**Background**

Research groups that test driving, navigation and instruments for the Moon need a four-wheeled planetary rover prototype. It works in sand pits, quarries and test halls, under remote control or by itself.

**Goals**

- Carry 40 kg of payload on M6 threaded points in a 100 mm grid, on top and at one end.
- Drive at 0.5 m/s, climb a 25° slope with full payload, and turn on the spot.
- Keep all four wheels loaded with any one of them raised by 250 mm.
- Leave 280 mm clear under the body.
- Run three hours at a mean 300 W, from a 48 V supply.
- Carry a given lidar (85 mm across, four M5 on a 72 mm circle), its window at least 850 mm above the ground.
- Let one person reach battery and electronics in the field, with the payload on.

**Constraints**

- Two rovers a year. Parts and labour should stay below 60,000 euros each, with no tooling that such numbers can't repay.
- Mass 95 kg without payload.
- At most 1,350 mm long, 1,350 mm wide and 1,150 mm high, to pass gates and fit a van.
- Only metal may touch the soil, and no tyre may hold air, so that traction results carry over to the Moon.
- Abrasive dust and showers of rain.
- A stop button must remove wheel torque and hold the rover on the slope without software.
- The maker is a small robotics firm with a general machine shop. It can call on suppliers for castings, mouldings, printed parts, extrusions, gears, forgings, sheet work, welding, machining, surface treatment and circuit boards.

# The design

**What slope, stone and turn ask for**

I reckon with 149 kg loaded, or 365 N on each wheel. On 25° gravity pulls with 149 × 9.81 × sin 25° = 618 N, and soft ground at 15% of the wheel load adds 199 N. At a wheel radius of 254 mm that is 104 N m a side. A turn on the spot scrubs four wheels sideways. With friction of 0.8, a wheelbase of 675 mm and a track of 976 mm, it needs 103 N m a side.

**Design decisions**

1. **Two rigid rockers, joined by a crossbar.** One wheel raised by 250 mm warps a set of four sprung arms by 62 mm each. To keep half the load on every wheel they need springs of 2.9 N/mm, and 40 kg of payload then sinks the body by 34 mm. Rockers share the load without springs. Each swings ±15° against the body. A raised wheel tilts its rocker by asin(250/675) = 22°, and the body takes half of that.

2. **A level link each side.** It joins the rocker, 103 mm above its pivot, to the crossbar behind the lid. A payload of 392 N half a metre ahead of the pivots puts 392 × 0.5 / (2 × 0.103) = 0.95 kN in each link. I size for 2 kN, to cover jolts. A column under the crossbar's bracket takes the tipping moment: 4 kN × 42 mm = 170 N m.

3. **One motor a side, and no steering.** On rough ground one wheel may need its side's whole torque, so four hub drives would each need nearly the rating of these two. The cost aim settles it: two reducers, brakes and servo drives instead of four. A 1.27 N m motor, an 80:1 strain-wave reducer and 15:30 sprockets give 1.27 × 160 × 0.65 = 132 N m. At a peak of 200 N m the reducer sees about 100 N m, against its limit of 137.

4. **Motors between the wheels.** A drive unit is 207 mm long. Two of them inside would take 414 of the tub's 591 mm. Outboard, the motor box ends at 599 mm from the centre plane, inside the wheels' 603 mm, and costs no width.

5. **Chains in a closed case with oil.** Open chains would grind in the dust. At 200 N m on one wheel a chain pulls 200 / 0.0607 = 3.3 kN, which suits 12.7 mm roller chain. The case is milled from 6061 plate, as four a year don't repay a casting pattern. An acetal shoe takes up slack and wear, and its clamp screws lie behind a hatch. The price is that a rocker must come off for other work on its chains.

6. **Axle bearings 80 mm apart.** A side force of 292 N at the tread and the wheel's overhang bend the axle by 93 N m. At the outer bearing, 30 mm across with a 15 mm bore, that is 37 MPa. Felt, lip seal and a skirted hub keep dust out of the cone.

7. **Hollow rocker pivots.** A side's 730 N stands 204 mm outside the outer bearing, which gives 149 N m. The scrub of a skid turn adds at most 197 N m at right angles, as the wheels' own pull works against it. That makes 247 N m in all. Over 50 mm between bearings that is 4.9 kN. The 50 mm stainless trunnion sees 34 MPa round its 40 mm bore, through which the motor, brake and encoder leads pass. Six tie bolts carry the moment on through the case to the drive plate.

8. **Sprung metal wheels.** A bare rigid rim would pass every stone on to the axle. Sixty titanium plates a wheel each stand on a C of stainless spring strip. After 17 mm a stop lands on a finger of the band, so a large stone doesn't flatten the spring. The band is 7075-T6, riveted over straps, because welding would cost it its temper. Springs and plates are cut from flat stock and need no dies of their own.

9. **A sheet body on a plate chassis.** Three bulkheads and two chassis plates carry the pivots. The 1.5 mm walls are riveted sheet. A welded tube frame would still need machined seats for the pivot housings; here the plates are those seats. Payload runs from the lid through six pads into the walls, and by studs into the chassis.

10. **A lid that holds where it is left.** Two gas springs and two friction hinges carry it. The springs lock against closing until a button under the floor is held, so a payload can't slam it shut. A 177 mm mast tube on its roof lifts the lidar.

11. **Battery low, stop circuit in hardware.** Sixteen 25 Ah cells hold 16 × 3.2 × 25 = 1,280 Wh. The stop button opens the contactor's coil, the drives' torque enable and the brakes' supply. A 2 N m spring-applied brake gives 2 × 160 = 320 N m a side, where the slope pulls with 79. Lidar and stop leads cross to the lid in loops of 250 mm, of which the open lid takes up 180.

**Making two a year**

- Milled from plate or block: cases and covers, spiders, chassis, crossbar, shoe slides.
- Turned: axles, hubs, cones, trunnions, housings, spacers. Axles are 420 stainless, with a hardened and ground seal land.
- Laser-cut and folded or rolled: tub, lid, motor boxes, tread plates, springs, bands and rims. The rims are then welded and milled.
- Sawn and drilled: link rods, hold-down bars, bracket column.
- Bought: motors, brakes, reducers, bearings, chains, gas springs, cells and electronics.
- Both rockers are one design, turned half round.

**Building and servicing it**

1. Join floor, bulkheads and chassis plates with their pivot housings; rivet on the walls.
2. Fit the crossbar in its bracket.
3. Build each rocker: drive, cones, axles, sprockets, shoes, chains, cover, motor box.
4. Slide the rockers into their pivots; fit stop levers and locknuts; draw in the leads with the motor boxes open.
5. Fit the links and level the body with the rod ends.
6. Bolt on hubs and wheels.
7. Fit drives, electronics tray and battery.
8. Fit gas springs, lid, panes and mast.

For chain or bearing work, first stand the body on trestles, as it drops without its rocker. Then open the motor box, unplug and draw back the leads, free the link and take off locknut and stop lever; the rocker then slides out. On the side with the angle sensor, the sensor's head comes off before the lever.

**Check against the brief**

The model that follows doesn't yet have what I ask for below under access. Its release waits for that, for a stronger tread spring, for the sums on motor heat and cost, for the motor maker's word on speed, and for the buyer's answer on mass.

- Payload: 58 free points on the lid, two more under the mast's foot, and 12 on the front wall, on the grid: met. Strength at 40 kg: to be tested.
- 0.5 m/s: met by the sum on firm ground; slip in sand is to be tested. At the motors' rated speed, 3,000/160 = 18.75 rpm on a 509 mm wheel would give 0.50 m/s, and slip and the give of the treads under load take a little of that. On level ground the motors therefore run at 3,300 rpm: 3,300/160 = 20.6 rpm gives 0.55 m/s, and still 0.51 with the treads pressed 17 mm, to their stops. Soft level ground asks each motor for 28/(160 × 0.65) = 0.27 N m, and I order them for 0.5 N m at that speed; their maker has to confirm it at 48 V.
- 25° slope: torque met, 132 against 104 N m. For lasting use I allow only 100, so a long climb on soft ground asks 4 too much. From the motors' heat in their closed boxes I have to work out how long a climb may last, or choose larger motors; long climbs are then to be tested, and so is grip.
- Turn on the spot: torque met on firm ground, 132 against 103 N m. In soft ground rolling resistance adds about 28 N m, which leaves no margin below 132. How long the motors bear more than the lasting 100 needs a sum, and the turn is to be tested.
- One wheel raised by 250 mm: met; 22° of the 30° available between the rockers.
- Clearance under the body: met, 316 mm at the release button against 280, and still 299 with the treads pressed to their stops. The chain cases beside it hang lower, 157 mm above the ground.
- Three hours at 300 W: met, 900 of 1,280 Wh.
- Lidar window: met, centre at 974 mm against 850. The mast's top plate has four holes for M5 screws on a 72 mm circle.
- Access by one person: missed with full payload. Lifting the lid then takes two people, or the payload comes off first. Self-locking screw drives with a hand crank must replace the gas springs, so that one person can raise it; their force, added mass and room beside the electronics tray have to be worked out.
- Size: met, 1,184 × 1,207 × 1,022 mm within 1,350 × 1,350 × 1,150.
- Mass: missed. The estimate is 109 kg, of which wheels and axles are 35 and rockers with drives 34; the lid's screw drives will add to it. I see no cheap way to save 14 kg or more, so I ask the buyer: will this mass do, or shall wheels and rockers be made lighter at more cost?
- Only metal on the soil, no air: met, with titanium plates and stainless rope on steel springs.
- Dust and rain: to be tested.
- Stop without software: met in the circuit; holding on the slope to be tested.
- Cost: not costed. Two drives instead of four, shared pieces and no dies or patterns serve it; parts and labour have still to be added up against 60,000 euros.

One more weak spot is the tread spring. A stone under it during a skid turn may bring it to an estimated 940 MPa, and 1,290 at twice the wheel load. Full-hard 301 strip yields near 965 MPa, so the higher stress would bend it for good, and the lower leaves nothing for fatigue. The strip must become wider, or its stop land sooner; then it needs a fatigue test.

design.py (build123d, millimetres) builds the pieces and their assembly, and ends with product, the parts list, where each made piece names the folder of its shop programs. Its other words: bodies: what moves as one, the first standing still; joins: how the copies of a body hold; joints: a tree, each at 0 in the pose drawn; stops: copies that meet at the end of a range; loops: pins that close a linkage; couples: gears, screws, belts and cables; rolls: how it runs on the floor; cables: drawn only; order: each copy with the way it comes from, and how far; show: about six seconds of the product at work; along: threaded on before the wire is fixed; carries: the load of its use; yearly: how many are made in a year; spec: the ratings, loads, sizes and flows of such a product; drives: what moves each axis; tools: tool points with their payload; tolerances: datums, sizes and fits that matter, by piece. Part 1 of 5:

FILE: design.py
"""Four-wheeled planetary rover: a faceted body between two chain-driven rockers on sprung metal wheels.

x runs lengthwise with the latch end at +x, y across, z up. "Out" is a distance from the centre plane.
The far rocker is the near one turned half round, so both sides share every piece.
"""

import functools
import math

from build123d import *


# ---------------------------------------------------------------- axes
AXLE_X, AXLE_Z = 337.5, 254.3
DRIVE_Z = 389
PIVOT_Z = 430
ROCKER_SWING = 15
WHEEL_OUT = 488
LINK_OUT, LINK_Z, CROSSBAR_X = 330, 533, -482
HINGE_X, HINGE_Y, HINGE_Z = -361, 222, 502
LID_SWING = 65  # the rear slope then stands just short of the antenna

# ---------------------------------------------------------------- standard sizes
CLEAR = {3: 3.4, 4: 4.5, 5: 5.5, 6: 6.6, 8: 9, 10: 10.1}
PITCH = {3: 0.5, 4: 0.7, 5: 0.8, 6: 1, 8: 1.25, 10: 1.5}
SUNK_HEAD = 2.24  # ISO 10642 head, in diameters
CLINCH = {3: (4.2, 6.3, 1.5), 4: (5.4, 7.9, 2), 6: (8.7, 11, 4)}  # shank, body, height; without the knurl and undercut that grip the sheet
NUT = {5: (8, 4.7, 6.2), 6: (10, 5.2, 7), 10: (16, 8.4, 11.4)}  # across flats, thread, height
E_CLIP = (10, 20, 1.2)  # DIN 6799: groove, outside, thickness
RIVET_PLAY = 0.1
LEAD_IN = 0.5
EDGE_BREAK = 0.3  # on cut edges that a hand meets, which are drawn square

# ---------------------------------------------------------------- wheel
PLATES = 30  # in each of two rows, half a pitch apart
TREAD_T, TREAD_R = 1, 246
PLATE_FROM, PLATE_TO, PLATE_HALF = 6, 107, 18
GROUSER, GROUSER_ANGLE, GROUSER_TO = 7, 55, 97
TOE, TOE_ANGLE, TOE_HALF, TREAD_BEND = 8, 25, 15.5, 1.5
CLUSTER = [(-7, 52), (7, 52), (0, 62)]
ROPE_D, ROPE_Y, ROPE_GAP = 2.7, 90, 3.2  # 3 mm rope, drawn all round as thick as the saddles squeeze it
SADDLE_RIVETS = [(0, ROPE_Y - 11), (0, ROPE_Y + 11)]
SADDLE_W, SADDLE_HALF, SADDLE_T = 9, 16, 2
NOSE_HIGH, NOSE_ROOT, NOSE_TIP = 17, 13, 4  # the saddle's stop
SPRING_W, SPRING_T, SPRING_LOOP_Y, SPRING_FOOT_TO, SPRING_TOP_TO = 26, 1.5, 20, 44.5, 68
SPRING_TIP_W, SPRING_WAIST_W, SPRING_WAIST, SPRING_NOSE_LONG = 12, 19, (29, 42), 15
FOOT_RIVETS = [(0, 26), (0, 38)]
BAND_R, BAND_T, BAND_W = 212, 3, 138
FINGER_ROOT_R, FINGER_TIP_W, FINGER_TO = 13, 10, 95
STRAP_FROM, STRAP_ARC, STRAP_ROW = 18, 23, 58
RIM_R, RIM_T, RIM_W = 204.9, 3.95, 14
SEAM_GAP = 0.4
SPOKES, SPIDER_T, SPIDER_R = 5, 12, 204.8
SPOKE_W, BRANCH_W, FORK_R, BRANCH_ANGLE = 9, 7.5, 129, 18
TIP_W, TIP_LONG, TIP_THREAD = 10, 11, 10
HUB_RING_D, WHEEL_PILOT_D, WHEEL_BOLT_R, LUG_D = 98, 76, 55, 19
SPOKE_ANGLES = [-80, -98, -80, -65]  # where one spoke of each wheel points, seen from outside

# ---------------------------------------------------------------- axle and cone
HUB_D, HUB_T, HUB_DISC_T, HUB_SPIGOT, SKIRT_D, SKIRT_BORE, SKIRT_LONG = 128, 12, 5, 4, 94, 86, 18
HUB_OUT = WHEEL_OUT - SPIDER_T / 2 - HUB_T
HUB_BOLT_R, HUB_BOLTS, HUB_BOLT_SEAT = 23, 6, 10
AXLE_PILOT_D, AXLE_FLANGE_D, AXLE_FLANGE_T, AXLE_EYE_D, AXLE_EYE_DEEP = 24, 60, 10, 12, 24
AXLE_D, SEAL_LAND_D, SPROCKET_SEAT_D, AXLE_THREAD = 30, 35, 28, 25
AXLE_HOLLOW, AXLE_HOLLOW_D, BEARING_SLEEVE_D = 125, 15, 36
AXLE_BEARING = (30, 55, 13)  # ISO 15 size 7006
INNER_BEARING_OUT, OUTER_BEARING_OUT, BEARING_SHOULDER_D = 350, 430, 49
SEAL_OUT, SEAL_W, FELT_T, RETAINER_T, RETAINER_BOLT_R = 444, 8, 4, 3, 35
AXLE_END_OUT, AXLE_SEAT_OUT, AXLE_STEP_OUT = 309, 321, 346
CONE_D, CONE_LIP_OUT, NECK_D, NECK_OUT, NOSE_OUT = 182, 365, 84, 418, 456
CONE_BORE, CONE_WALL, CONE_BOLT_R, CONE_BOLTS = 150, 5, 81, 12  # wall along the axis
CARRIER_D, CARRIER_T, CARRIER_ROOT_T, CARRIER_HUB_D, CARRIER_SHOULDER_T = 174, 3, 8, 64, 6

# ---------------------------------------------------------------- rocker
COVER_OUT, CASE_OUT, FLOOR_OUT, ROCKER_OUT = 302, 308, 351, 355
CASE_MID_R, CASE_END_R, CASE_WALL, CROTCH_R = 84, 97, 3.5, 20
COVER_SKIN, COVER_RIM, COVER_SOLID = 2, 12, 80
COVER_RIB_W, COVER_RIBS_X = 4, (126, 172, 232, 268, 305, 365)  # hatch and axle each have a bay between two
BOSS_R, BOSS_INSET, POCKET_R = 5, 5.5, 7
LUG_W, LUG_ROOT_R, HORN_BOLTS = 18, 11, [(52, 83), (80, 70)]
HORN_T, HORN_EYE_R, HORN_FOOT, HORN_WAIST, HORN_SHOULDER = 5, 14, (120, 54), (42, 108), 30
HORN_WINDOW = [(4, 97), (26, 97), (4, 121)]  # one each side of the middle
OIL_PLUG_OUT, OIL_PLUG_ANGLES = 315, (40, 14, -25)  # round each end of the case, from the level
CHAIN_PITCH, ROLLER_D, CHAIN_INSIDE, CHAIN_PLATE_T, CHAIN_PLATE_H = 12.7, 8.5, 7.8, 1.5, 11.8  # ISO 606 08B
CHAIN_LINKS, SMALL_TEETH, LARGE_TEETH, TOOTH_W, TOOTH_SEAT_R, TOOTH_RISE = 80, 15, 30, 7, 4.35, 2.4
CHAIN_OUT, CHAIN_APART, SPROCKET_HUB_D, SPROCKET_LONG = 331, 19, 44, 26
WEB_HOLES, WEB_HOLE_R, WEB_HOLE_D = 6, 37, 28
KEY_W, KEY_H, KEY_LONG, KEY_DEEP, KEYWAY_RISE = 8, 7, 22, 4, 3.3  # DIN 6885 B
KEYSEAT_LONG = KEY_LONG + KEY_W
# A chain adjuster stands SHOE_X along the case's lower wall; its y runs inward from that wall's outer face.
SHOE_X, SHOE_LONG, SHOE_T, SHOE_R, SHOE_CROWN, SHOE_BACK = 228, 60, 19, 80, (-17, 146.5), 166
SHOE_TRAVEL, SHOE_SCREWS, SHOE_FIXINGS, SHOE_THREAD = 50, [(-14, 68), (14, 68)], [(-15, 157), (5, 158)], 12
SLIDE_W, SLIDE_T, SLIDE_FROM, SLIDE_ASIDE, SLIDE_NUT, SLIDE_WINDOW = 46, 10, 60, 1, 12, 8
PAD_TO, PAD_LONG, PAD_THREAD, DRAW_BOSS_R, DRAW_BOSS_T = 77, (18, 54), 9.5, 20, 8
SHOE_CLAMP, HATCH_D, DRAW_SEAL = (44, 16, 2), 50, (5.7, 9, 1)
DRAIN_ANGLE, DRAIN_OUT, DRAIN_BOSS_R, DRAIN_PLUG = -75, 335, 10, (8, 1, 8)  # DIN 906 M8x1
BREATHER_THREAD, BREATHER_HEAD, BREATHER_BORE = (6, 0.75, 7), (10, 4), 3  # ISO 261 M6x0.75
VENT_SHARE, VENT_THREAD, VENT_DEEP = 0.4, 9, 24  # the breather's hole in the slope of the horn's ridge
DUCT_W, DUCT_FROM, DUCT_TO, COVER_SLOT_Y, COVER_SLOT = 66, 43, 74, 52.5, (32, 19)
SLOT_Y, SLOT_W, SLOT_H, FLOOR_HOLE_D = 63, 38, 18, 70  # way for the motor leads and their 15 mm plugs
BLOCK_KNEE, BLOCK_CORNER, TIE_BOLTS, TIE_BOSS_R = 14, (55, 32), [(41, 64), (47, 42), (24, -92)], 8
PLATE_SCREWS = [(-66, 31), (66, 31), (-23, -62), (23, -62)]
PLATE_DOWELS = [(-72, 45), (72, 45)]

# ---------------------------------------------------------------- drive
DRIVE_PLATE_T = 16
REDUCER_OUT = ROCKER_OUT + DRIVE_PLATE_T
REDUCER_RATIO, REDUCER_D, REDUCER_PILOT_D, REDUCER_FLANGE_T, REDUCER_LONG, REDUCER_BOLT_R = 80, 107, 86, 16, 29, 48
OUTPUT_OUT, OUTPUT_D, OUTPUT_BOLT_R, OUTPUT_PILOT_D, REDUCER_BORE = 362, 63, 21, 20, 64
SHAFT_D, SHAFT_COLLAR_D, SHAFT_FLANGE_T, END_WASHER_D, END_WASHER_T = 25, 30, 6, 36, 6
ADAPTER_D, ADAPTER_T, ADAPTER_BOLT_R, ADAPTER_BORE, ADAPTER_SEAT = 84, 14, 37, 32, 9
MOTOR_W, MOTOR_LONG, MOTOR_PILOT_D, MOTOR_BOLT_R, MOTOR_SHAFT_D, MOTOR_FLANGE_T = 60, 100, 50, 35, 14, 7  # 60 mm servo flange
TAIL_D, BRAKE_D, BRAKE_LONG, BRAKE_BOLT_R, ENCODER_D, ENCODER_LONG, ENCODER_BOLT_R = 8, 58, 30, 24.5, 38, 18, 15
MOTOR_SHAFT_LONG, MOTOR_SHOULDER_D, MOTOR_SHOULDER, MOTOR_END_THREAD = 30, 17, 4, 12.5  # DIN 332 D end
GENERATOR_FROM, GENERATOR_WASHER, RELEASE_LONG = 12, (CLEAR[5], 22, 3), 50
ADAPTER_OUT = REDUCER_OUT + REDUCER_LONG
MOTOR_OUT = ADAPTER_OUT + ADAPTER_T
BRAKE_OUT = MOTOR_OUT + MOTOR_LONG
ENCODER_OUT = BRAKE_OUT + BRAKE_LONG

# ---------------------------------------------------------------- motor box
SHEET, BEND = 1.5, 1.5
BOX_OUT, FRAME_T, FRAME_W = 595.5, 8, 16
BOX_TOP, BOX_SHOULDER, BOX_BOTTOM = (45, 79.5), (92, 57), (30, -110.5)  # inside the sheet, from the drive axis
HOOD_LIP, HOOD_SCREW_X = 12, 59
HOOD_RIVET_LINE, HOOD_RIVETS = 9, [24 + 64 * k for k in range(4)]
HOOD_ANGLE_LONG, HOOD_ANGLE_LEG, TROUGH_SHORT, TROUGH_PLAY = 204, 16, 3, 0.3
BOX_COVER_SCREWS = [(s * x, y) for x, y in ((41, 71), (81, 53), (52, -30), (24, -102)) for s in (-1, 1)]
GUARD_RIVETS = [(s * x, y) for x, y in ((10, 42), (30, 38), (30, 17)) for s in (-1, 1)]
GUARD_HALF, GUARD_LOW, GUARD_HIGH, GUARD_SHELF = 38, 9, 50, 40

# ---------------------------------------------------------------- rocker pivot
PIVOT_BEARING = (50, 72, 12)  # ISO 15 size 6910
PIVOT_BEARINGS_OUT = (228, 278)
TRUNNION_BORE, TRUNNION_FLANGE_D, TRUNNION_FLANGE_T, TRUNNION_SPIGOT_D, TRUNNION_BOLT_R = 40, 78, 9, 46, 32
TRUNNION_SEAT, THROAT_D, THROAT_OUT = 3, 30, 222
RING_SHOULDER_D, HOUSING_SHOULDER_D, TRUNNION_HEX, TRUNNION_THREAD, TRUNNION_END_OUT = 56, 66, 43, 40, 199
HOUSING_D, HOUSING_PILOT_D, HOUSING_FLANGE_D, HOUSING_FLANGE_T, HOUSING_BOLT_R = 82, 86, 114, 10, 50
HOUSING_FROM, HOUSING_TO, CIRCLIP_D, CIRCLIP_T = 221, 292, 75, 2.5  # DIN 472 groove
LEVER_OUT, LEVER_T, LEVER_HUB_R, LEVER_LONG, BUFFER_DROP, BUFFER_D, BUFFER_LONG = 210, 10, 37, 96, 78, 40, 25
SENSOR_RING, PIVOT_FELT = (62, 72, 5), (76.5, 92)
SENSOR_SEAT_D, SENSOR_SEAT_DEEP = 82, 1

# ---------------------------------------------------------------- differential
ROD_D, ROD_FROM, ROD_THREAD, JAM_NUT_T = 15, 31, 22, 5
EYE_D, EYE_W, BALL_D, BALL_W, EYE_SHANK, EYE_WASHER_T = 29, 10.5, 19, 14, 48, 2  # ISO 12240-4 rod end, size 10
CROSSBAR_T, CROSSBAR_MID_R, CROSSBAR_END_R, CROSSBAR_WEB = 16, 30, 14, 6
CROSSBAR_TOP = LINK_Z - BALL_W / 2 - EYE_WASHER_T
PIN_D, PIN_HEAD_D, PIN_HEAD_T, BUSH_D, BUSH_LONG, BUSH_FLANGE_D, BUSH_FLANGE_T = 16, 22, 3, 20, 7, 27, 1
BRACKET_W, BRACKET_H, BRACKET_LONG, BRACKET_NOSE, BRACKET_THROAT, BRACKET_SEAT = 48, 44, 88, 18, 36, 37
COLUMN_X, COLUMN_LONG, COLUMN_W = 71, 30, 40  # from the pin
COLUMN_SCREWS, COLUMN_FEET = [(x, y) for x in (-8, 8) for y in (-12, 12)], [(0, -12), (0, 12)]
BRACKET_SCREWS = [(COLUMN_X + x, y) for x, y in COLUMN_SCREWS]

# ---------------------------------------------------------------- tub and chassis
HALF_WIDE, FRONT_X, REAR_X, BELLY_Z, TUB_TOP = 297, 406, -448, 324, 491
INSIDE = HALF_WIDE - SHEET
FLOOR_Z, RAIL_UNDER = BELLY_Z + SHEET, TUB_TOP - SHEET
LEG, RIVET_LINE, RAIL_LINE, FLOOR_LINE = 20, 10.5, 14, 11
BLIND_RIVET_D = 3.2  # ISO 15973
DECK_FRONT_X, RAIL_FRONT_X = -328, 384
END_RIVETS = [88 * k for k in range(-3, 4)]
RAIL_RIVETS = [42 + 84 * k for k in range(-4, 4)]
DECK_RIVETS_X = [-354 - 19 * k for k in range(5)]
CORNER_Z, CORNER_LONG, CORNER_RIVETS = 402, 112, (-38, 0, 38)
GRID, GRID_Y = 100, [100 * k - 250 for k in range(6)]  # M6 payload points
FRONT_GRID_Z = (354, 454)
CHASSIS_OUT, CHASSIS_T, CHASSIS_LOW, CHASSIS_HIGH = 282, 6, 346, 487
BULKHEADS_X, BULKHEAD_T, BULKHEAD_BAR = (68, -68, -432), 12, 16
BULKHEAD_WINDOWS = [(8, 196), (234, 262)]
CHASSIS_WINDOWS, CHASSIS_BAR = [(-412, -360), (-288, -220), (-195, -90)], 20
BULKHEAD_SCREWS_Z, BULKHEAD_DOWEL_Z, FLOOR_SCREWS_Y = (358, 412, 466), 439, (-230, -200, -85, 85, 200, 230)
WALL_STUDS, STUD_D, STUD_FLANGE_D = [(45, 358), (-205, 445), (-340, 445), (-386, 356)], 10, 18
ARM_AT, CHARGE_AT, MAIN_AT = (65, 430), (-110, 450), (-50, 425)  # on the rear wall
STOP_AT, RELEASE_AT = (35, 0), (365, 110)  # on the lid's rear slope; under the floor, below the latches
ANTENNA_AT, ANTENNA_HIGH = (-421, -58), 144
GASKET_T, GASKET_W, GASKET_INSET = 3, 6, 8
LID_PAD_LONG, LID_PAD_W, LID_PAD_INSET, LID_PADS_X = 40, 8, 3, (-170, 230)
GUSSET_LONG, GUSSET_T, GUSSET_TIP, GUSSET_LOW, GUSSET_SCREWS_Z = 58, 12, 18, 432, (440, 478)  # under the hinges

# ---------------------------------------------------------------- lid and mast
LID_X, LID_Z, LID_HALF, LID_LIP, LID_HIGH = 29, 493, 377, 24, 198
ROOF_HALF = LID_HALF - (LID_HIGH - LID_LIP)  # both slopes fall at 45 degrees
LID_RAIL_LEG, LID_RAIL_LINE, LID_RAIL_LONG = 18, 9, 710
LID_RAIL_RIVETS = [84 * k for k in range(-4, 5)]
ROOF_ANGLE_LONG, ROOF_SIDE_RIVETS, ROOF_TOP_RIVETS = 384, [81 * k for k in range(-2, 3)], (-170, -85, 0, 85, 170)
SLOPE_ANGLE_LONG, SLOPE_SIDE_RIVETS, SLOPE_TOP_RIVETS = 214, [50 * k for k in range(-2, 3)], (-90, 0, 90)
PILLAR_Z, PILLAR_LONG, PILLAR_PITCH = 97, 152, 69
RIB_X, RIB_LONG, RIB_DEEP = 120, 546, 35
PANE_T, PANE_R, PANE_LAP, PANE_HOLE = 3, 7, 13, 4
PANE = [(40, 30), (318, 30), (184, 164), (40, 164)]
PANE_SCREWS = ([(69 + 67 * k, 36) for k in range(4)] + [(46, 50 + 43 * k) for k in range(3)]
               + [(68 + 43 * k, 158) for k in range(3)] + [(200 + 40 * k, 139.5 - 40 * k) for k in range(3)])
LATCH_Y, LATCH_W, LATCH_PIVOT_Z, LATCH_STAND, LATCH_LONG, LATCH_LIP = 197, 26, 433, 9, 86, (13, -8)
LATCH_SCREWS_Z, KEEPER_HOLES, HINGE_LEAF_HOLES, HINGE_BASE_HOLES = (15, 27), (-5, 5), (-15, 15), (-18, -40)
LATCH_BITE, KEEPER_HOOK, KEEPER_RAMP = 2, 15, (3.5, 5)
STAY_OUT, STAY_FOOT = 263, (-305, 366)
STAY_D, STAY_ROD_D, STAY_TUBE_LONG, STAY_EYE_D, STAY_EYE_W = 19, 8, 348, 20, 12
POST_D, POST_PIN_D, HEAD_POST_D = 22, 12, 14
MAST_X, MAST_D, MAST_WALL, MAST_LONG, MAST_PLATE_W, MAST_PLATE_T = 79, 50, 2, 177, 120, 5
DOUBLER_T, DOUBLER_W, DOUBLER_LONG = 3, 220, 210
DOUBLER_RIVETS = [(x, y) for x in (-100, 100) for y in (-88, 88)]
LIDAR_D, LIDAR_BASE, LIDAR_HIGH, LIDAR_BOLT_R, LIDAR_LOOKS = 85, 60, 144, 36, -25
LIDAR_COLLAR, LIDAR_SEAM = 7, 0.8
GROMMET_AT, GROMMET_HOLE = (-25, -165), 10
LID_TIE, DECK_TIE, TIE_MOUNT = (-85, 200), (50, 480), (13, 4)  # on the rear slope; on the deck's front flange; width and height
LOOP_X, LOOP_BIGHT = -250, [(150, 505), (95, 495)]

# ---------------------------------------------------------------- battery and electrics
CELLS, CELL_W, CELL_T, CELL_H, POLE_X, POLE_H = 16, 148, 27, 98, 58, 5
BATTERY_X, END_PLATE_T, HOLD_DOWN_W, HOLD_DOWN_T, BATTERY_LID_T = 190, 10, 16, 15, 3
CELL_PAD_T, CELL_PAD_SET, BATTERY_INSIDE, BATTERY_NOTCH = 3, 2, 149.6, (18, 12.5)
BUS_BAR_W, BUS_BAR_T, BUS_BAR_HUMP, POLE_WASHER = 16, 1, 3, (5.3, 11, 1.2)  # DIN 6796
END_PLATE_FEET, END_PLATE_SIDES, HOLD_DOWN_HOLES = (-50, 50), (25, 75), (-38, 38)
HANDLE_HOLES, HANDLE_W, HANDLE_HIGH, HANDLE_SEAT = (-60, 60), 18, 42, 6
TRAY_X, TRAY_W, TRAY_LONG, TRAY_LIP, MOUNT_D, MOUNT_H = -202, 236, 490, 12, 20, 15
TRAY_MOUNTS = [(x, y) for x in (-100, 100) for y in (-228, 228)]
TRAY_Z = FLOOR_Z + MOUNT_H + SHEET
BOARD_AT, BOARD_W, BOARD_LONG, BOARD_T, BOARD_R, STANDOFF_H = (-146, 0), 104, 170, 1.6, 3, 10
BOARD_HOLES = [(x, y) for x in (-47, 47) for y in (-80, 0, 80)]
BOARD_PLUGS = {"battery": (38, -57), "stop": (38, -24), "arm": (38, 18), "safety": (38, 59),
               "computer": (-38, -62), "controller": (-38, -34), "switch": (-38, 18), "radio": (-38, 40), "lidar": (-38, 62)}
SOCKET_H, SOCKET_DEEP, STUD_H = 4, 7, 10
# Each voltage has a coding or a number of poles of its own, so that no kind of plug enters another's socket.
# CAN without a supply; Ethernet; 48 V to 16 A; the drives' feed; motor phases; cell taps; aerial
SIGNAL, NET, FEED, HEAVY, PHASES, TAPS, COAX = "Plug", "Network plug", "Supply plug", "Power plug", "Motor plug", "Sense plug", "Aerial plug"
VOLTS_24, VOLTS_12, VOLTS_5 = "Computer plug", "Accessory plug", "Controller plug"
SENSING, COUNTING, BRAKING, SCANNING = "Sensor plug", "Encoder plug", "Brake plug", "Lidar plug"
LEAD_ENDS = AT_MOTOR, AT_BRAKE, AT_ENCODER = "Motor lead plug", "Brake lead plug", "Encoder lead plug"  # in the motor box
# thread, pitch, diameter, height
PLUGS = {**dict.fromkeys((SIGNAL, NET, FEED, VOLTS_24, VOLTS_12, SENSING, COUNTING, SCANNING, AT_MOTOR, AT_ENCODER), (12, 1, 15, 22)),
         **dict.fromkeys((VOLTS_5, BRAKING, AT_BRAKE), (8, 1, 10, 22)), **dict.fromkeys((HEAVY, PHASES, TAPS), (28, 1.5, 32, 45)), COAX: (6, 0.75, 9, 22)}
# bought boxes: length along x, width, height, and their sockets
SERVO_DRIVE = (84, 104, 26, {"power": (24, 34, HEAVY), "bus": (-26, 38, SIGNAL), "safety": (-4, 38, FEED), "motor": (0, 0, PHASES), "brake": (-30, 0, BRAKING),
                             "encoder": (30, 0, COUNTING)})
COMPUTER = (104, 160, 55, {"power": (30, 55, VOLTS_24), "net": (-30, 55, NET)})
CONTROLLER = (92, 120, 28, {"power": (-30, -40, VOLTS_5), "net": (-30, -10, NET), "near": (30, -40, SIGNAL), "far": (30, -10, SIGNAL), "angle": (30, 20, SENSING),
                            "inertial": (0, 40, SENSING), "remote": (-30, 20, FEED), "battery": (0, -25, SIGNAL)})
SWITCH = (84, 110, 28, {"power": (26, -10, VOLTS_12), "computer": (-26, -36, NET), "controller": (0, -36, NET), "radio": (-26, 36, NET), "lidar": (0, 36, NET)})
RADIO = (84, 80, 24, {"power": (26, 10, VOLTS_12), "net": (-26, 10, NET), "aerial": (0, -22, COAX)})
INERTIAL = (46, 46, 22, {"data": (0, 0, SENSING)})
LIDAR_BOX = (84, 56, 26, {"power": (0, 0, VOLTS_12), "net": (-26, 0, NET), "lidar": (26, 0, SCANNING)})
MANAGER = (66, 150, 16, {"sense": (15, 0, TAPS), "charge": (-16, 0, FEED), "plus": (16, 28, FEED), "data": (-16, 28, SIGNAL)})
MANAGER_STUDS, FUSE_STUDS, CONTACTOR_STUDS, BLOCK_STUDS = [(0, -55), (0, 55)], [(0, -36), (0, 36)], [(-14, -12), (14, -12)], [(0, -12), (0, 12)]
FUSE_BOX = (30, 96, 26, {"control": (0, -11, FEED), "charge": (0, 11, FEED)})
CONTACTOR_BOX = (56, 56, 58, {"coil": (0, 14, FEED)})
BLOCK_BOX = (40, 152, 34, {"near": (0, -58, HEAVY), "far": (0, 58, HEAVY), "board": (0, 30, FEED), "shunt": (0, -30, FEED)})
SHUNT_BOX = (70, 150, 40, {"power": (0, 55, FEED)})

TOP = (Align.CENTER, Align.CENTER, Align.MAX)
BASE = (Align.CENTER, Align.CENTER, Align.MIN)
FLIP = Rot(180, 0, 0)
piece = functools.cache


# ================================================================ geometry
def polar(r, angle):
    return r * math.cos(math.radians(angle)), r * math.sin(math.radians(angle))


def circle_of(r, count, start=0):
    return [polar(r, start + 360 * k / count) for k in range(count)]


def frame(origin, y, z):
    return Location(Plane(origin, Vector(y).cross(Vector(z)), z))


def spot(at, normal):
    """Where a fastener sits: its z axis points out of the work."""
    return Location(Plane(at, z_dir=normal))


def above(points, z):
    return [Pos(x, y, z) for x, y in points]


def below(points, z):
    return [Pos(x, y, z) * FLIP for x, y in points]


def each(frames, spots):
    return [f * s for f in frames for s in spots]


def lifted(spots, z):
    return [s * Pos(0, 0, z) for s in spots]


def behind(spots, z):
    return [s * Pos(0, 0, -z) * FLIP for s in spots]


def seen_from(place, spots):
    back = place.inverse()
    return [back * s for s in spots]


def flat(place, spots):
    return [(s.position.X, s.position.Y) for s in seen_from(place, spots)]


def axis_of(place):
    return (place * Pos(0, 0, 1)).position - place.position


def both_hands(points):
    return [*points, *[(-x, y) for x, y in reversed(points)]]


def shifted(points, by, closed=False):
    """A line of corners moved to its left."""
    corners = [Vector(p) for p in points]
    sides = list(zip(corners, corners[1:] + corners[:closed]))
    normals = [Vector(0, 0, 1).cross(b - a).normalized() for a, b in sides]
    pairs = zip(normals[-1:] + normals, normals) if closed else zip(normals[:1] + normals, normals + normals[-1:])
    return [tuple(p + (m + n) * (by / (1 + m.dot(n))))[:2] for p, (m, n) in zip(corners, pairs)]


# ================================================================ features
def rounded(points, radii):
    radii = radii if isinstance(radii, list) else [radii] * len(points)
    with BuildSketch() as sketch:
        Polygon(*points, align=None)
        for point, r in zip(points, radii):
            if r:
                fillet(sketch.vertices().sort_by_distance((*point, 0))[0], r)
    return sketch.sketch


def folded(corners, t=SHEET, r=BEND):
    """Section of folded sheet. The corners run along one face, the metal lies to their left, r is the inside radius."""
    left = [(b[0] - a[0]) * (c[1] - b[1]) > (b[1] - a[1]) * (c[0] - b[0]) for a, b, c in zip(corners, corners[1:], corners[2:])]
    radii = [0, *[r + t * turn for turn in left], 0, 0, *[r + t * (not turn) for turn in reversed(left)], 0]
    return rounded([*corners, *reversed(shifted(corners, t))], radii)


def flange(edge, outline, angle, t=SHEET, r=BEND):
    """A bend and its leg. edge: x along the bend, y away from the base, z up through the sheet; a positive angle folds up."""
    centre = t + r if angle > 0 else -r
    left, right = outline[0][0], outline[1][0]
    with BuildPart() as part:
        with BuildSketch(Plane.XZ):
            Polygon((left, 0), (right, 0), (right, t), (left, t), align=None)
        revolve(axis=Axis((0, 0, centre), (math.copysign(1, angle), 0, 0)), revolution_arc=abs(angle))
        with BuildSketch(Plane(Pos(0, 0, centre) * Rot(angle, 0, 0) * Pos(0, 0, -centre))):
            Polygon(*outline, align=None)
        extrude(amount=t)
    return edge * part.part


def pan(long, wide, high, short=0):
    """A tray with four upturned flanges and open corners, to outside sizes; the flange on +x is `short` shorter at each end."""
    knee = SHEET + BEND
    with BuildPart() as part:
        with BuildSketch() as base:
            Rectangle(long - 2 * knee, wide - 2 * knee)
            chamfer(base.vertices(), knee)
        extrude(amount=SHEET)
        for turn, along, across in ((0, long, wide), (90, wide, long), (180, long, wide), (270, wide, long)):
            half, leg = along / 2 - 2 * knee - short * (turn == 270), high - knee
            add(flange(Rot(0, 0, turn) * Pos(0, across / 2 - knee), [(-half, 0), (half, 0), (half, leg), (-half, leg)], 90))
    return part.part


def turned(profile, base=0):
    """Revolves (diameter, station) corners about z; station `base` lies at z = 0."""
    with BuildSketch(Plane.XZ) as section:
        Polygon(*[(d / 2, z - base) for d, z in profile], align=None)
    return revolve(section.sketch, Axis.Z)


def bored(spots, d, deep):
    with Locations(*spots):
        Cylinder(d / 2, deep, align=TOP, mode=Mode.SUBTRACT)


def tapped(spots, m, deep):
    """A blind thread, with its core hole running on under the tap."""
    bored(spots, m, deep)
    bored(spots, m - PITCH[m], deep + 2 * PITCH[m])


def dowelled(spots, d, deep):
    """A blind reamed hole, with its drilled pilot running on under the reamer."""
    bored(spots, d, deep)
    bored(spots, d - 0.2, deep + 0.6)
    with Locations(*[spot * Pos(0, 0, -deep - 0.6) for spot in spots]):
        Cone(0, d / 2 - 0.1, 0.3 * (d - 0.2), align=TOP, mode=Mode.SUBTRACT)


def sunk(spots, m, deep):
    bored(spots, CLEAR[m], deep)
    with Locations(*spots):
        Cone(CLEAR[m] / 2, SUNK_HEAD * m / 2, (SUNK_HEAD * m - CLEAR[m]) / 2, align=TOP, mode=Mode.SUBTRACT)


def punched(points, d):
    with Locations(*points):
        Circle(d / 2, mode=Mode.SUBTRACT)


def ring(bore, outside, long):
    with BuildPart() as part:
        turned([(bore, 0), (outside, 0), (outside, long), (bore, long)])
    return part.part


def sleeve(bore, outside, long, edge=0.3):
    with BuildPart() as part:
        add(ring(bore, outside, long))
        chamfer(part.edges().filter_by(GeomType.CIRCLE), edge)
    return part.part


# ================================================================ standard parts
@piece
def make_cap_screw(m, long):
    head = {3: 5.5, 4: 7, 5: 8.5, 6: 10, 8: 13}[m]
    with BuildPart() as part:
        turned([(0, -long), (0.8 * m, -long), (m, 0.1 * m - long), (m, 0), (head, 0), (head, 0.9 * m), (head - 0.2 * m, m), (0, m)])
        with BuildSketch(Plane.XY.offset(m)):
            RegularPolygon(0.4 * m, 6, major_radius=False)
        extrude(amount=-0.55 * m, mode=Mode.SUBTRACT)
    return part.part


@piece
def make_button_screw(m, long):
    head, high = {3: 5.7, 4: 7.6, 5: 9.5, 6: 10.5, 10: 17.5}[m], 0.55 * m
    with BuildPart() as part:
        turned([(0, -long), (0.8 * m, -long), (m, 0.1 * m - long), (m, 0), (head, 0), (head, 0.15 * high), (0.8 * head, 0.65 * high), (0.8 * m, high), (0, high)])
        with BuildSketch(Plane.XY.offset(high)):
            RegularPolygon(0.3 * m, 6, major_radius=False)
        extrude(amount=-0.33 * m, mode=Mode.SUBTRACT)
    return part.part


@piece
def make_sunk_screw(m, long):
    with BuildPart() as part:
        turned([(0, -long), (0.8 * m, -long), (m, 0.1 * m - long), (m, (1 - SUNK_HEAD) * m / 2), (SUNK_HEAD * m, 0), (0, 0)])
        with BuildSketch():
            RegularPolygon(0.3 * m, 6, major_radius=False)
        extrude(amount=-0.4 * m, mode=Mode.SUBTRACT)
    return part.part


@piece
def make_rivet(d, grip):
    head, high = 1.75 * d, 0.6 * d
    with BuildPart() as part:
        turned([(0, high), (0.5 * head, 0.85 * high), (head, 0), (d, 0), (d, -grip), (head, -grip), (0.5 * head, -grip - 0.85 * high), (0, -grip - high)])
    return part.part


@piece
def make_blind_rivet(d, grip):
    with BuildPart() as part:
        turned([(0, 1), (1.2 * d, 0.9), (2 * d, 0), (d, 0), (d, -grip), (1.4 * d, -grip), (1.4 * d, -grip - 1.5), (d, -grip - 2.5), (d, -grip - 4), (0, -grip - 4)])
    return part.part


@piece
def make_hex_bolt(m, long):
    with BuildPart() as part:
        turned([(0, -long), (0.8 * m, -long), (m, 0.1 * m - long), (m, 0), (0, 0)])
        with BuildSketch():
            RegularPolygon(NUT[m][0] / 2, 6, major_radius=False)
        extrude(amount=0.7 * m)
    return part.part


@piece
def make_clinch_nut(m):
    shank, body, high = CLINCH[m]
    with BuildPart() as part:
        turned([(m, -0.9), (shank, -0.9), (shank, 0), (body, 0), (body, high), (m, high)])
    return part.part


@piece
def make_nut(m, thin=0):
    flats, thread, high = NUT[m]
    with BuildPart() as part:
        with BuildSketch():
            RegularPolygon(flats / 2, 6, major_radius=False)
        extrude(amount=thin or thread)
        if not thin:
            Cylinder(0.46 * flats, high, align=BASE)
        bored([Pos(0, 0, high)], m, high)
    return part.part


@piece
def make_washer(bore, outside, thick):
    return ring(bore, outside, thick)


@piece
def make_dowel(d, long):
    with BuildPart() as part:
        turned([(0, 0), (0.8 * d, 0), (d, 0.1 * d), (d, long - 0.1 * d), (0.8 * d, long), (0, long)])
    return part.part


@piece
def make_locknut(m, outside, high):
    with BuildPart() as part:
        turned([(m, 0), (outside - 6, 0), (outside, 1.5), (outside, high), (m, high)])
        with PolarLocations(outside / 2, 4):
            Box(4, 5, high, align=BASE, mode=Mode.SUBTRACT)
    return part.part


@piece
def make_bearing_ring(size, outer):
    """Balls, cage and seals are drawn as part of the rings"""
    bore, outside, wide = size
    between = bore + 0.32 * (outside - bore)
    return sleeve(between + 0.4, outside, wide) if outer else sleeve(bore, between, wide)


@piece
def make_key():
    with BuildPart() as part:
        Box(KEY_LONG, KEY_W, KEY_H, align=BASE)
    return part.part


@piece
def make_blind_nut():
    shank, body, high = CLINCH[6]
    with BuildPart() as part:
        turned([(6, -0.9), (shank, -0.9), (shank, 0), (body, 0), (body, high), (7.8, high), (7.8, 10.5), (0, 10.5), (0, 9), (6, 9)])
    return part.part


@piece
def make_e_clip():
    groove, outside, thick = E_CLIP
    with BuildPart() as part:
        with BuildSketch():
            Circle(outside / 2)
            Circle(groove / 2, mode=Mode.SUBTRACT)
            Rectangle(outside, 0.87 * groove, align=(Align.MIN, Align.CENTER), mode=Mode.SUBTRACT)
        extrude(amount=thick)
    return part.part


# ================================================================ wheel (z along the axle, outward)
# A station's frame has x along the tread, y from the wheel's middle toward that row's edge, and z radial.
STATIONS = [Rot(0, 0, (k + 0.25 + row / 2) * 360 / PLATES) * frame((0, 0, 0), (0, 0, 1 - 2 * row), (1, 0, 0))
            for row in (0, 1) for k in range(PLATES)]
TIP_ANGLES = [360 * k / SPOKES + side * BRANCH_ANGLE for k in range(SPOKES) for side in (-1, 1)]
TIPS = [spot((*polar(SPIDER_R, a), 0), (*polar(1, a), 0)) for a in TIP_ANGLES]
WHEEL_BOLTS = circle_of(WHEEL_BOLT_R, SPOKES)
SADDLE_HOLES = above([(x, y - ROPE_Y) for x, y in SADDLE_RIVETS], 0)
RIM_HOLES = [(lifted(TIPS, 8), CLEAR[4])]
FINGER_GAPS = [Rot(0, 0, 180 / PLATES) * station for station in STATIONS]
# Under the band's seam lies a strap each side of the rim, with four files of rivets; two of them also hold a spring's foot.
STRAPS = [frame((0, 0, 0), (0, 0, side), (1, 0, 0)) for side in (1, -1)]
STRAP_HOLES = each([Rot(0, (k - 1.5) * 180 / PLATES, 0) for k in range(4)], below([*FOOT_RIVETS, (0, STRAP_ROW)], BAND_R - 2 * BAND_T))
AT_SEAM = [row * PLATES + k for row in (0, 1) for k in (0, PLATES - 1)]
OFF_SEAM = [k for k in range(len(STATIONS)) if k not in AT_SEAM]
SEAM_FEET = each([STATIONS[k] for k in AT_SEAM], below(FOOT_RIVETS, BAND_R - 2 * BAND_T))
STRAP_RIVETS = [s for s in each(STRAPS, STRAP_HOLES) if all((s.position - foot.position).length > 1 for foot in SEAM_FEET)]
BAND_HOLES = [(each(STATIONS, above(FOOT_RIVETS, BAND_R + 1)) + behind(STRAP_RIVETS, 2 * BAND_T + 1), 4 + RIVET_PLAY), *RIM_HOLES]


@piece
def make_tread_plate():
    long = GROUSER_TO - PLATE_FROM
    with BuildPart() as part:
        with BuildSketch():
            Polygon(*both_hands([(PLATE_HALF, PLATE_FROM), (PLATE_HALF, GROUSER_TO), (TOE_HALF, PLATE_TO)]), align=None)
            punched(CLUSTER, 4 + RIVET_PLAY)
            punched(SADDLE_RIVETS, 3 + RIVET_PLAY)
        extrude(amount=TREAD_T)
        for side in (-1, 1):
            edge = Pos(side * PLATE_HALF, PLATE_FROM + long / 2) * Rot(0, 0, -90 * side)
            add(flange(edge, [(-long / 2, 0), (long / 2, 0), (long / 2 - 3, GROUSER), (3 - long / 2, GROUSER)], GROUSER_ANGLE, TREAD_T, TREAD_BEND))
        add(flange(Pos(0, PLATE_TO), [(-TOE_HALF, 0), (TOE_HALF, 0), (TOE_HALF - 3, TOE), (3 - TOE_HALF, TOE)], -TOE_ANGLE, TREAD_T, TREAD_BEND))
    return part.part


@piece
def make_tread_spring():
    """A C of spring strip. The plate tips on it until the saddle's nose lands on the band, and then lies on two supports.
    A stone anywhere from the loop to the grousers' end leaves it under 850 MPa at a whole wheel load of 365 N."""
    high, half, waist, tip = TREAD_R - BAND_R, SPRING_W / 2, SPRING_WAIST_W / 2, SPRING_TIP_W / 2
    shoulder = SPRING_TOP_TO - SPRING_NOSE_LONG
    with BuildPart() as part:
        with BuildSketch(Plane.YZ):
            with Locations((SPRING_LOOP_Y, high / 2)):
                Circle(high / 2)
                Circle(high / 2 - SPRING_T, mode=Mode.SUBTRACT)
                Rectangle(high, high, align=(Align.MIN, Align.CENTER), mode=Mode.SUBTRACT)
        extrude(amount=half, both=True)
        with BuildSketch():
            Polygon(*both_hands([(half, SPRING_LOOP_Y), (half, FOOT_RIVETS[0][1]), (tip, SPRING_FOOT_TO)]), align=None)
            punched(FOOT_RIVETS, 4 + RIVET_PLAY)
        extrude(amount=SPRING_T)
        with BuildSketch(Plane.XY.offset(high - SPRING_T)):
            flank = [(half, SPRING_LOOP_Y), (half, SPRING_LOOP_Y + 1), *[(waist, y) for y in SPRING_WAIST], (half, shoulder - 3), (half, shoulder), (tip, SPRING_TOP_TO)]
            radii = [0, 0, 12, 12, 0, 0, 0]
            add(rounded(both_hands(flank), radii + radii[::-1]))
            punched(CLUSTER, 4 + RIVET_PLAY)
        extrude(amount=SPRING_T)
    return part.part


@piece
def make_rope_saddle():
    """Squeezes both ropes against the plate. Its nose is the plate's stop, after 17 mm of stroke."""
    half = [(ROPE_GAP, -ROPE_D), (ROPE_GAP, 0), (SADDLE_HALF, 0), (SADDLE_HALF, -SADDLE_T), (NOSE_ROOT / 2, -SADDLE_T), (NOSE_TIP / 2, -NOSE_HIGH)]
    radii = [1.6, 0, 0, 0, 1.6, 2]
    with BuildPart() as part:
        with BuildSketch(Plane.YZ):
            add(rounded(both_hands(half), radii + radii[::-1]))
        extrude(amount=SADDLE_W / 2, both=True)
        bored(SADDLE_HOLES, 3 + RIVET_PLAY, SADDLE_T)
    return part.part


@piece
def make_tread_rope():
    with BuildPart() as part:
        Torus(TREAD_R - ROPE_D / 2, ROPE_D / 2)
    return part.part


def hoop(inside_r, thick, wide, holes):
    """Rolled strip with its seam on +x; holes: (spots, diameter)."""
    with BuildPart() as part:
        with BuildSketch():
            Circle(inside_r + thick)
            Circle(inside_r, mode=Mode.SUBTRACT)
            with Locations((inside_r, 0)):
                Rectangle(4 * thick, SEAM_GAP, mode=Mode.SUBTRACT)
        extrude(amount=wide / 2, both=True)
        for spots, d in holes:
            bored(spots, d, 12)
    return part.part


def finger_gap():
    """The notch between two fingers, seen along a radius."""
    centre = Vector(0, BAND_W / 2 + FINGER_ROOT_R)
    tip = Vector(math.pi * BAND_R / PLATES - FINGER_TIP_W / 2, FINGER_TO + 1)
    touch = centre + (tip - centre).normalized().rotate(Axis.Z, -math.degrees(math.acos(FINGER_ROOT_R / (tip - centre).length))) * FINGER_ROOT_R
    with BuildSketch() as sketch:
        with BuildLine():
            ends = Polyline(*both_hands([tuple(touch)[:2], tuple(tip)[:2]]))
            ThreePointArc(ends @ 0, (0, BAND_W / 2), ends @ 1)
        make_face()
    return sketch.sketch


def seam_corner():
    """Squares the notch that the seam runs into."""
    with BuildSketch() as sketch:
        with Locations((0, BAND_W / 2)):
            Rectangle(FINGER_ROOT_R - 1, FINGER_TO, align=(Align.MAX, Align.MIN))
    return sketch.sketch


@piece
def make_tread_band():
    """A finger reaches out under each saddle. Twice the wheel load on one finger leaves the band under 480 MPa, so it is riveted shut and keeps its temper."""
    with BuildPart() as part:
        add(hoop(BAND_R - BAND_T, BAND_T, 2 * FINGER_TO, BAND_HOLES))
        for places, notch in ((STRAPS, seam_corner()), (FINGER_GAPS, finger_gap())):
            with BuildSketch(*[Plane(place) for place in lifted(places, RIM_R)]):
                add(notch)
            extrude(amount=TREAD_R - RIM_R, mode=Mode.SUBTRACT)
    return part.part


@piece
def make_band_strap():
    with BuildPart() as part:
        with BuildSketch(Plane(Rot(0, -STRAP_ARC / 2, 0) * Plane.YZ.location)):
            with Locations((STRAP_FROM, BAND_R - BAND_T)):
                Rectangle(BAND_W / 2 - STRAP_FROM, BAND_T, align=(Align.MIN, Align.MAX))
        revolve(axis=Axis.Y, revolution_arc=STRAP_ARC)
        bored(lifted(STRAP_HOLES, 1), 4 + RIVET_PLAY, 2 * BAND_T)
    return part.part


@piece
def make_rim():
    """Milled to size after welding; the band is bedded on it in epoxy."""
    return hoop(RIM_R, RIM_T, RIM_W, RIM_HOLES)


@piece
def make_spider():
    with BuildPart() as part:
        with BuildSketch() as outline:
            Circle(HUB_RING_D / 2)
            with PolarLocations(0, SPOKES):
                SlotCenterPoint((FORK_R / 2, 0), (FORK_R, 0), SPOKE_W)
                for side in (-1, 1):
                    knee = Vector(polar(SPIDER_R - TIP_LONG, side * BRANCH_ANGLE))
                    SlotCenterPoint((knee + Vector(FORK_R, 0)) / 2, knee, BRANCH_W)
                    SlotCenterPoint(polar(SPIDER_R, side * BRANCH_ANGLE), knee, TIP_W)
            with Locations(*WHEEL_BOLTS):
                Circle(LUG_D / 2)
            fillet([v for v in outline.vertices() if abs(Vector(v).length - FORK_R) < 12], 5)
            fillet([v for v in outline.vertices() if Vector(v).length < WHEEL_BOLT_R + LUG_D], 3.5)
            Circle(SPIDER_R, mode=Mode.INTERSECT)
            Circle(WHEEL_PILOT_D / 2, mode=Mode.SUBTRACT)
            punched(WHEEL_BOLTS, CLEAR[8])
        extrude(amount=SPIDER_T / 2, both=True)
        chamfer([e for e in part.edges().filter_by(GeomType.CIRCLE) if abs(e.radius - WHEEL_PILOT_D / 2) < 0.01 and e.center().Z < 0], LEAD_IN)
        tapped(TIPS, 4, TIP_THREAD)
    return part.part


# ================================================================ axle and cone (z outward)
C = LEAD_IN
HUB_BOLT_AT = circle_of(HUB_BOLT_R, HUB_BOLTS, 30)
CONE_BOLT_AT = circle_of(CONE_BOLT_R, CONE_BOLTS)
RETAINER_BOLT_AT = circle_of(RETAINER_BOLT_R, 4, 45)
HUB_FACE = HUB_T + HUB_SPIGOT
HUB_OUTSIDE = [(SKIRT_D - 2 * C, -SKIRT_LONG), (SKIRT_D, C - SKIRT_LONG), (SKIRT_D, 0), (HUB_D + 1, 0), (HUB_D + 1, HUB_T),
               (WHEEL_PILOT_D - 0.08, HUB_T), (WHEEL_PILOT_D - 0.08, HUB_FACE - C), (WHEEL_PILOT_D - 1.08, HUB_FACE)]
HUB_INSIDE = [(SKIRT_BORE + 2 * C, -SKIRT_LONG), (SKIRT_BORE, C - SKIRT_LONG), (SKIRT_BORE, 0), (AXLE_PILOT_D + 2 * C, 0), (AXLE_PILOT_D, C), (AXLE_PILOT_D, HUB_FACE)]


@piece
def make_hub():
    """Its skirt laps the cone's neck as a labyrinth."""
    with BuildPart() as part:
        turned(HUB_OUTSIDE + HUB_INSIDE[::-1])
        with BuildSketch(mode=Mode.PRIVATE) as lobes:
            Circle(HUB_RING_D / 2)
            with Locations(*WHEEL_BOLTS):
                Circle(HUB_D / 2 - WHEEL_BOLT_R)
            fillet([v for v in lobes.vertices() if Vector(v).length < WHEEL_BOLT_R], 6)
        with BuildSketch(Plane.XY.offset(HUB_DISC_T)):
            Circle(HUB_D)
            add(lobes.sketch, mode=Mode.SUBTRACT)
        extrude(amount=HUB_FACE, mode=Mode.SUBTRACT)
        bored(above(HUB_BOLT_AT, HUB_FACE), CLEAR[6], HUB_FACE)
        bored(above(HUB_BOLT_AT, HUB_FACE), 11, HUB_FACE - HUB_BOLT_SEAT)
        bored(above(WHEEL_BOLTS, HUB_T), 8, HUB_T)
    return part.part


AXLE_FLANGE_OUT = HUB_OUT - AXLE_FLANGE_T
SEAL_LAND_OUT = OUTER_BEARING_OUT + AXLE_BEARING[2]
RING_GRIP = 0.01  # the middle of k6
RELIEF_W, RELIEF_DEEP = 3, 1.1  # run-out of the 1.5 mm pitch threads
AXLE_OUTSIDE = [(AXLE_THREAD - 2, AXLE_END_OUT), (AXLE_THREAD, AXLE_END_OUT + 1), (AXLE_THREAD, AXLE_SEAT_OUT),
                (SPROCKET_SEAT_D - 1.02, AXLE_SEAT_OUT), (SPROCKET_SEAT_D - 0.02, AXLE_SEAT_OUT + C), (SPROCKET_SEAT_D - 0.02, AXLE_STEP_OUT - 1),
                (AXLE_D + RING_GRIP, AXLE_STEP_OUT + 1), (AXLE_D + RING_GRIP, SEAL_LAND_OUT), (SEAL_LAND_D - 1, SEAL_LAND_OUT), (SEAL_LAND_D, SEAL_LAND_OUT + 1.5),
                (SEAL_LAND_D, AXLE_FLANGE_OUT), (AXLE_FLANGE_D - 2 * C, AXLE_FLANGE_OUT), (AXLE_FLANGE_D, AXLE_FLANGE_OUT + C), (AXLE_FLANGE_D, HUB_OUT),
                (AXLE_PILOT_D - 0.03, HUB_OUT), (AXLE_PILOT_D - 0.03, HUB_OUT + HUB_FACE - C), (AXLE_PILOT_D - 1.03, HUB_OUT + HUB_FACE)]
AXLE_KEY_OUT = CHAIN_OUT + 2

def key_seat(d, z):
    """Where a key lies in a shaft along z: on +x, with its length along the shaft."""
    return frame((d / 2 - KEY_DEEP, 0, z), (0, -1, 0), (1, 0, 0))


def keyseat(place):
    """End-milled, with its round ends beyond the key."""
    with BuildSketch(place) as slot:
        SlotOverall(KEYSEAT_LONG, KEY_W)
    extrude(slot.sketch, amount=KEY_H, mode=Mode.SUBTRACT)


def thread_relief(d, shoulder):
    add(Pos(0, 0, shoulder - RELIEF_W) * ring(d - 2 * RELIEF_DEEP, d + 1, RELIEF_W), mode=Mode.SUBTRACT)


@piece
def make_axle():
    """From quenched and tempered bar; the land of seal and felt is hardened and ground."""
    with BuildPart() as part:
        turned([(0, AXLE_END_OUT), *AXLE_OUTSIDE, (0, HUB_OUT + HUB_FACE)], HUB_OUT)
        thread_relief(AXLE_THREAD, AXLE_SEAT_OUT - HUB_OUT)
        bored([Pos(0, 0, HUB_FACE)], AXLE_EYE_D, AXLE_EYE_DEEP)
        bored([Pos(0, 0, AXLE_END_OUT - HUB_OUT) * FLIP], AXLE_HOLLOW_D, AXLE_HOLLOW)
        bored(above(HUB_BOLT_AT, 0), 6, AXLE_FLANGE_T)
        keyseat(key_seat(SPROCKET_SEAT_D, AXLE_KEY_OUT - HUB_OUT))
    return part.part


CONE_OUT = ROCKER_OUT + CARRIER_T  # the face that seats on the bearing carrier
CONE_BACK = ROCKER_OUT + 0.5
CONE_SLOPE = (NECK_OUT - CONE_LIP_OUT) / (CONE_D - NECK_D)
CONE_OUTSIDE = [(CONE_D - 2 * C, CONE_BACK), (CONE_D, CONE_BACK + C), (CONE_D, CONE_LIP_OUT), (NECK_D, NECK_OUT), (NECK_D, NOSE_OUT - C), (NECK_D - 2 * C, NOSE_OUT)]
CONE_HOLLOW = [(CARRIER_D + 2 * C, CONE_BACK), (CARRIER_D, CONE_BACK + C), (CARRIER_D, CONE_OUT), (CONE_BORE, CONE_OUT),
               *[(d, CONE_LIP_OUT + (CONE_D - d) * CONE_SLOPE - CONE_WALL) for d in (CONE_BORE, AXLE_BEARING[1] + 9)],
               (BEARING_SHOULDER_D, OUTER_BEARING_OUT - 4), (BEARING_SHOULDER_D, OUTER_BEARING_OUT)]
RING_SEAT_D = AXLE_BEARING[1] - 0.02  # a light press up to 50 C; beyond that, shoulder and preload hold the ring
CONE_SEAT = [(RING_SEAT_D + 2 * C, NOSE_OUT), (RING_SEAT_D, NOSE_OUT - 1), (RING_SEAT_D, OUTER_BEARING_OUT)]
CONE_THREAD, RETAINER_THREAD = 10.5, 6.5


@piece
def make_hub_cone():
    with BuildPart() as part:
        turned(CONE_OUTSIDE + CONE_SEAT + CONE_HOLLOW[::-1], CONE_OUT)
        tapped(below(CONE_BOLT_AT, 0), 5, CONE_THREAD)
        tapped(above(RETAINER_BOLT_AT, NOSE_OUT - CONE_OUT), 3, RETAINER_THREAD)
    return part.part


CARRIER_ROOT_OUT, CARRIER_END = ROCKER_OUT + CARRIER_ROOT_T, INNER_BEARING_OUT + AXLE_BEARING[2] + CARRIER_SHOULDER_T
CARRIER_OUTSIDE = [(CARRIER_HUB_D - 1.04, INNER_BEARING_OUT), (CARRIER_HUB_D - 0.04, INNER_BEARING_OUT + C), (CARRIER_HUB_D - 0.04, ROCKER_OUT),
                   (CARRIER_D - 0.05, ROCKER_OUT), (CARRIER_D - 0.05, CONE_OUT), (CONE_BORE - 2, CONE_OUT), (CARRIER_HUB_D, CARRIER_ROOT_OUT),
                   (CARRIER_HUB_D, CARRIER_END - C), (CARRIER_HUB_D - 2 * C, CARRIER_END)]
CARRIER_INSIDE = [(RING_SEAT_D + 2 * C, INNER_BEARING_OUT), (RING_SEAT_D, INNER_BEARING_OUT + C), (RING_SEAT_D, CARRIER_END - CARRIER_SHOULDER_T),
                  (BEARING_SHOULDER_D, CARRIER_END - CARRIER_SHOULDER_T), (BEARING_SHOULDER_D, CARRIER_END)]


@piece
def make_bearing_carrier():
    """Holds the inner axle bearing, and centres the cone on the chain case. Its web thickens toward the hub, against the bearing's thrust."""
    with BuildPart() as part:
        turned(CARRIER_OUTSIDE + CARRIER_INSIDE[::-1], ROCKER_OUT)
        bored(above(CONE_BOLT_AT, CARRIER_T), CLEAR[5], CARRIER_T)
    return part.part


@piece
def make_lip_seal():
    with BuildPart() as part:
        turned([(AXLE_BEARING[1], 0), (AXLE_BEARING[1], SEAL_W), (SEAL_LAND_D + 3, SEAL_W), (SEAL_LAND_D, 3), (SEAL_LAND_D, 2), (SEAL_LAND_D + 3, 2),
                (SEAL_LAND_D + 6, SEAL_W - 2), (AXLE_BEARING[1] - 4, SEAL_W - 2), (AXLE_BEARING[1] - 4, 0)])
    return part.part


@piece
def make_felt_ring():
    """Drawn as cut: the axle squeezes it by a tenth."""
    return ring(SEAL_LAND_D - 2, AXLE_BEARING[1], FELT_T)


@piece
def make_seal_retainer():
    with BuildPart() as part:
        add(ring(SEAL_LAND_D + 2, NECK_D - 1, RETAINER_T))
        sunk(above(RETAINER_BOLT_AT, RETAINER_T), 3, RETAINER_T)
    return part.part


SPROCKET_OUT = CHAIN_OUT + SPROCKET_LONG / 2
AXLE_SPACER = (AXLE_D + 0.2, 37, INNER_BEARING_OUT - SPROCKET_OUT)
SLEEVE_OUT = INNER_BEARING_OUT + AXLE_BEARING[2]
BEARING_SLEEVE = (AXLE_D + 0.2, BEARING_SLEEVE_D, OUTER_BEARING_OUT - SLEEVE_OUT)


@piece
def make_axle_spacer():
    return sleeve(*AXLE_SPACER)


@piece
def make_bearing_sleeve():
    """Takes the locknut's 10 kN from inner ring to inner ring, past the balls. Faced to suit its cone, for about 300 N of preload."""
    return sleeve(*BEARING_SLEEVE)


# ================================================================ chain drive (x from the drive axis toward an axle)
ARM = math.hypot(AXLE_X, DRIVE_Z - AXLE_Z)
ARM_DIP = math.degrees(math.atan2(DRIVE_Z - AXLE_Z, AXLE_X))
SMALL_R, LARGE_R = (CHAIN_PITCH / 2 / math.sin(math.pi / teeth) for teeth in (SMALL_TEETH, LARGE_TEETH))
SPREAD = math.degrees(math.asin((LARGE_R - SMALL_R) / ARM))


def chain_rollers():
    """Roller centres round the loop, and the angle of a roller on the large sprocket. A tooth of the small one points straight up."""
    small, large = 360 / SMALL_TEETH, 360 / LARGE_TEETH
    seats = [90 + ARM_DIP + small * (k + 0.5) for k in range(-SMALL_TEETH, SMALL_TEETH)]
    seats = [a for a in seats if 90 + SPREAD <= a <= 270 - SPREAD]
    run = (CHAIN_LINKS - (180 - 2 * SPREAD) / small - (180 + 2 * SPREAD) / large) / 2
    arrives = (270 - SPREAD - seats[-1]) / small + run
    first = -90 - SPREAD + (math.ceil(arrives) - arrives) * large
    near = [Vector(polar(SMALL_R, a)) for a in seats]
    far = [Vector(ARM, 0) + Vector(polar(LARGE_R, first + large * k)) for k in range(LARGE_TEETH) if first + large * k <= 90 + SPREAD]
    lower = math.ceil(arrives)
    upper = CHAIN_LINKS + 2 - lower - len(near) - len(far)
    between = lambda a, b, links: [a + (b - a) * (k / links) for k in range(1, links)]
    return near + between(near[-1], far[0], lower) + far + between(far[-1], near[0], upper), first


ROLLERS, LARGE_PHASE = chain_rollers()


@piece
def make_chain():
    """Its links are drawn as one solid"""
    links = list(zip(ROLLERS, ROLLERS[1:] + ROLLERS[:1]))
    with BuildPart() as part:
        with BuildSketch():
            with Locations(*ROLLERS):
                Circle(ROLLER_D / 2)
        extrude(amount=CHAIN_INSIDE / 2, both=True)
        for layer in (0, 1):
            plates = [Pos((a + b) / 2) * Rot(0, 0, math.degrees(math.atan2((b - a).Y, (b - a).X))) for a, b in links[layer::2]]
            for side in (-1, 1):
                with BuildSketch(Plane.XY.offset(side * (CHAIN_INSIDE / 2 + layer * CHAIN_PLATE_T))):
                    with Locations(*plates):
                        SlotCenterToCenter(CHAIN_PITCH, CHAIN_PLATE_H - layer)
                extrude(amount=side * CHAIN_PLATE_T)
    return part.part


def sprocket_blank(pitch_r, long):
    """Outline of the turned blank: the toothed plate lies at the top, the hub runs down from it."""
    tip = 2 * (pitch_r + TOOTH_RISE)
    return [(SPROCKET_HUB_D - 2 * C, -long), (SPROCKET_HUB_D, C - long), (SPROCKET_HUB_D, -TOOTH_W), (tip - 8, -TOOTH_W), (tip, 1 - TOOTH_W), (tip, -1), (tip - 8, 0)]
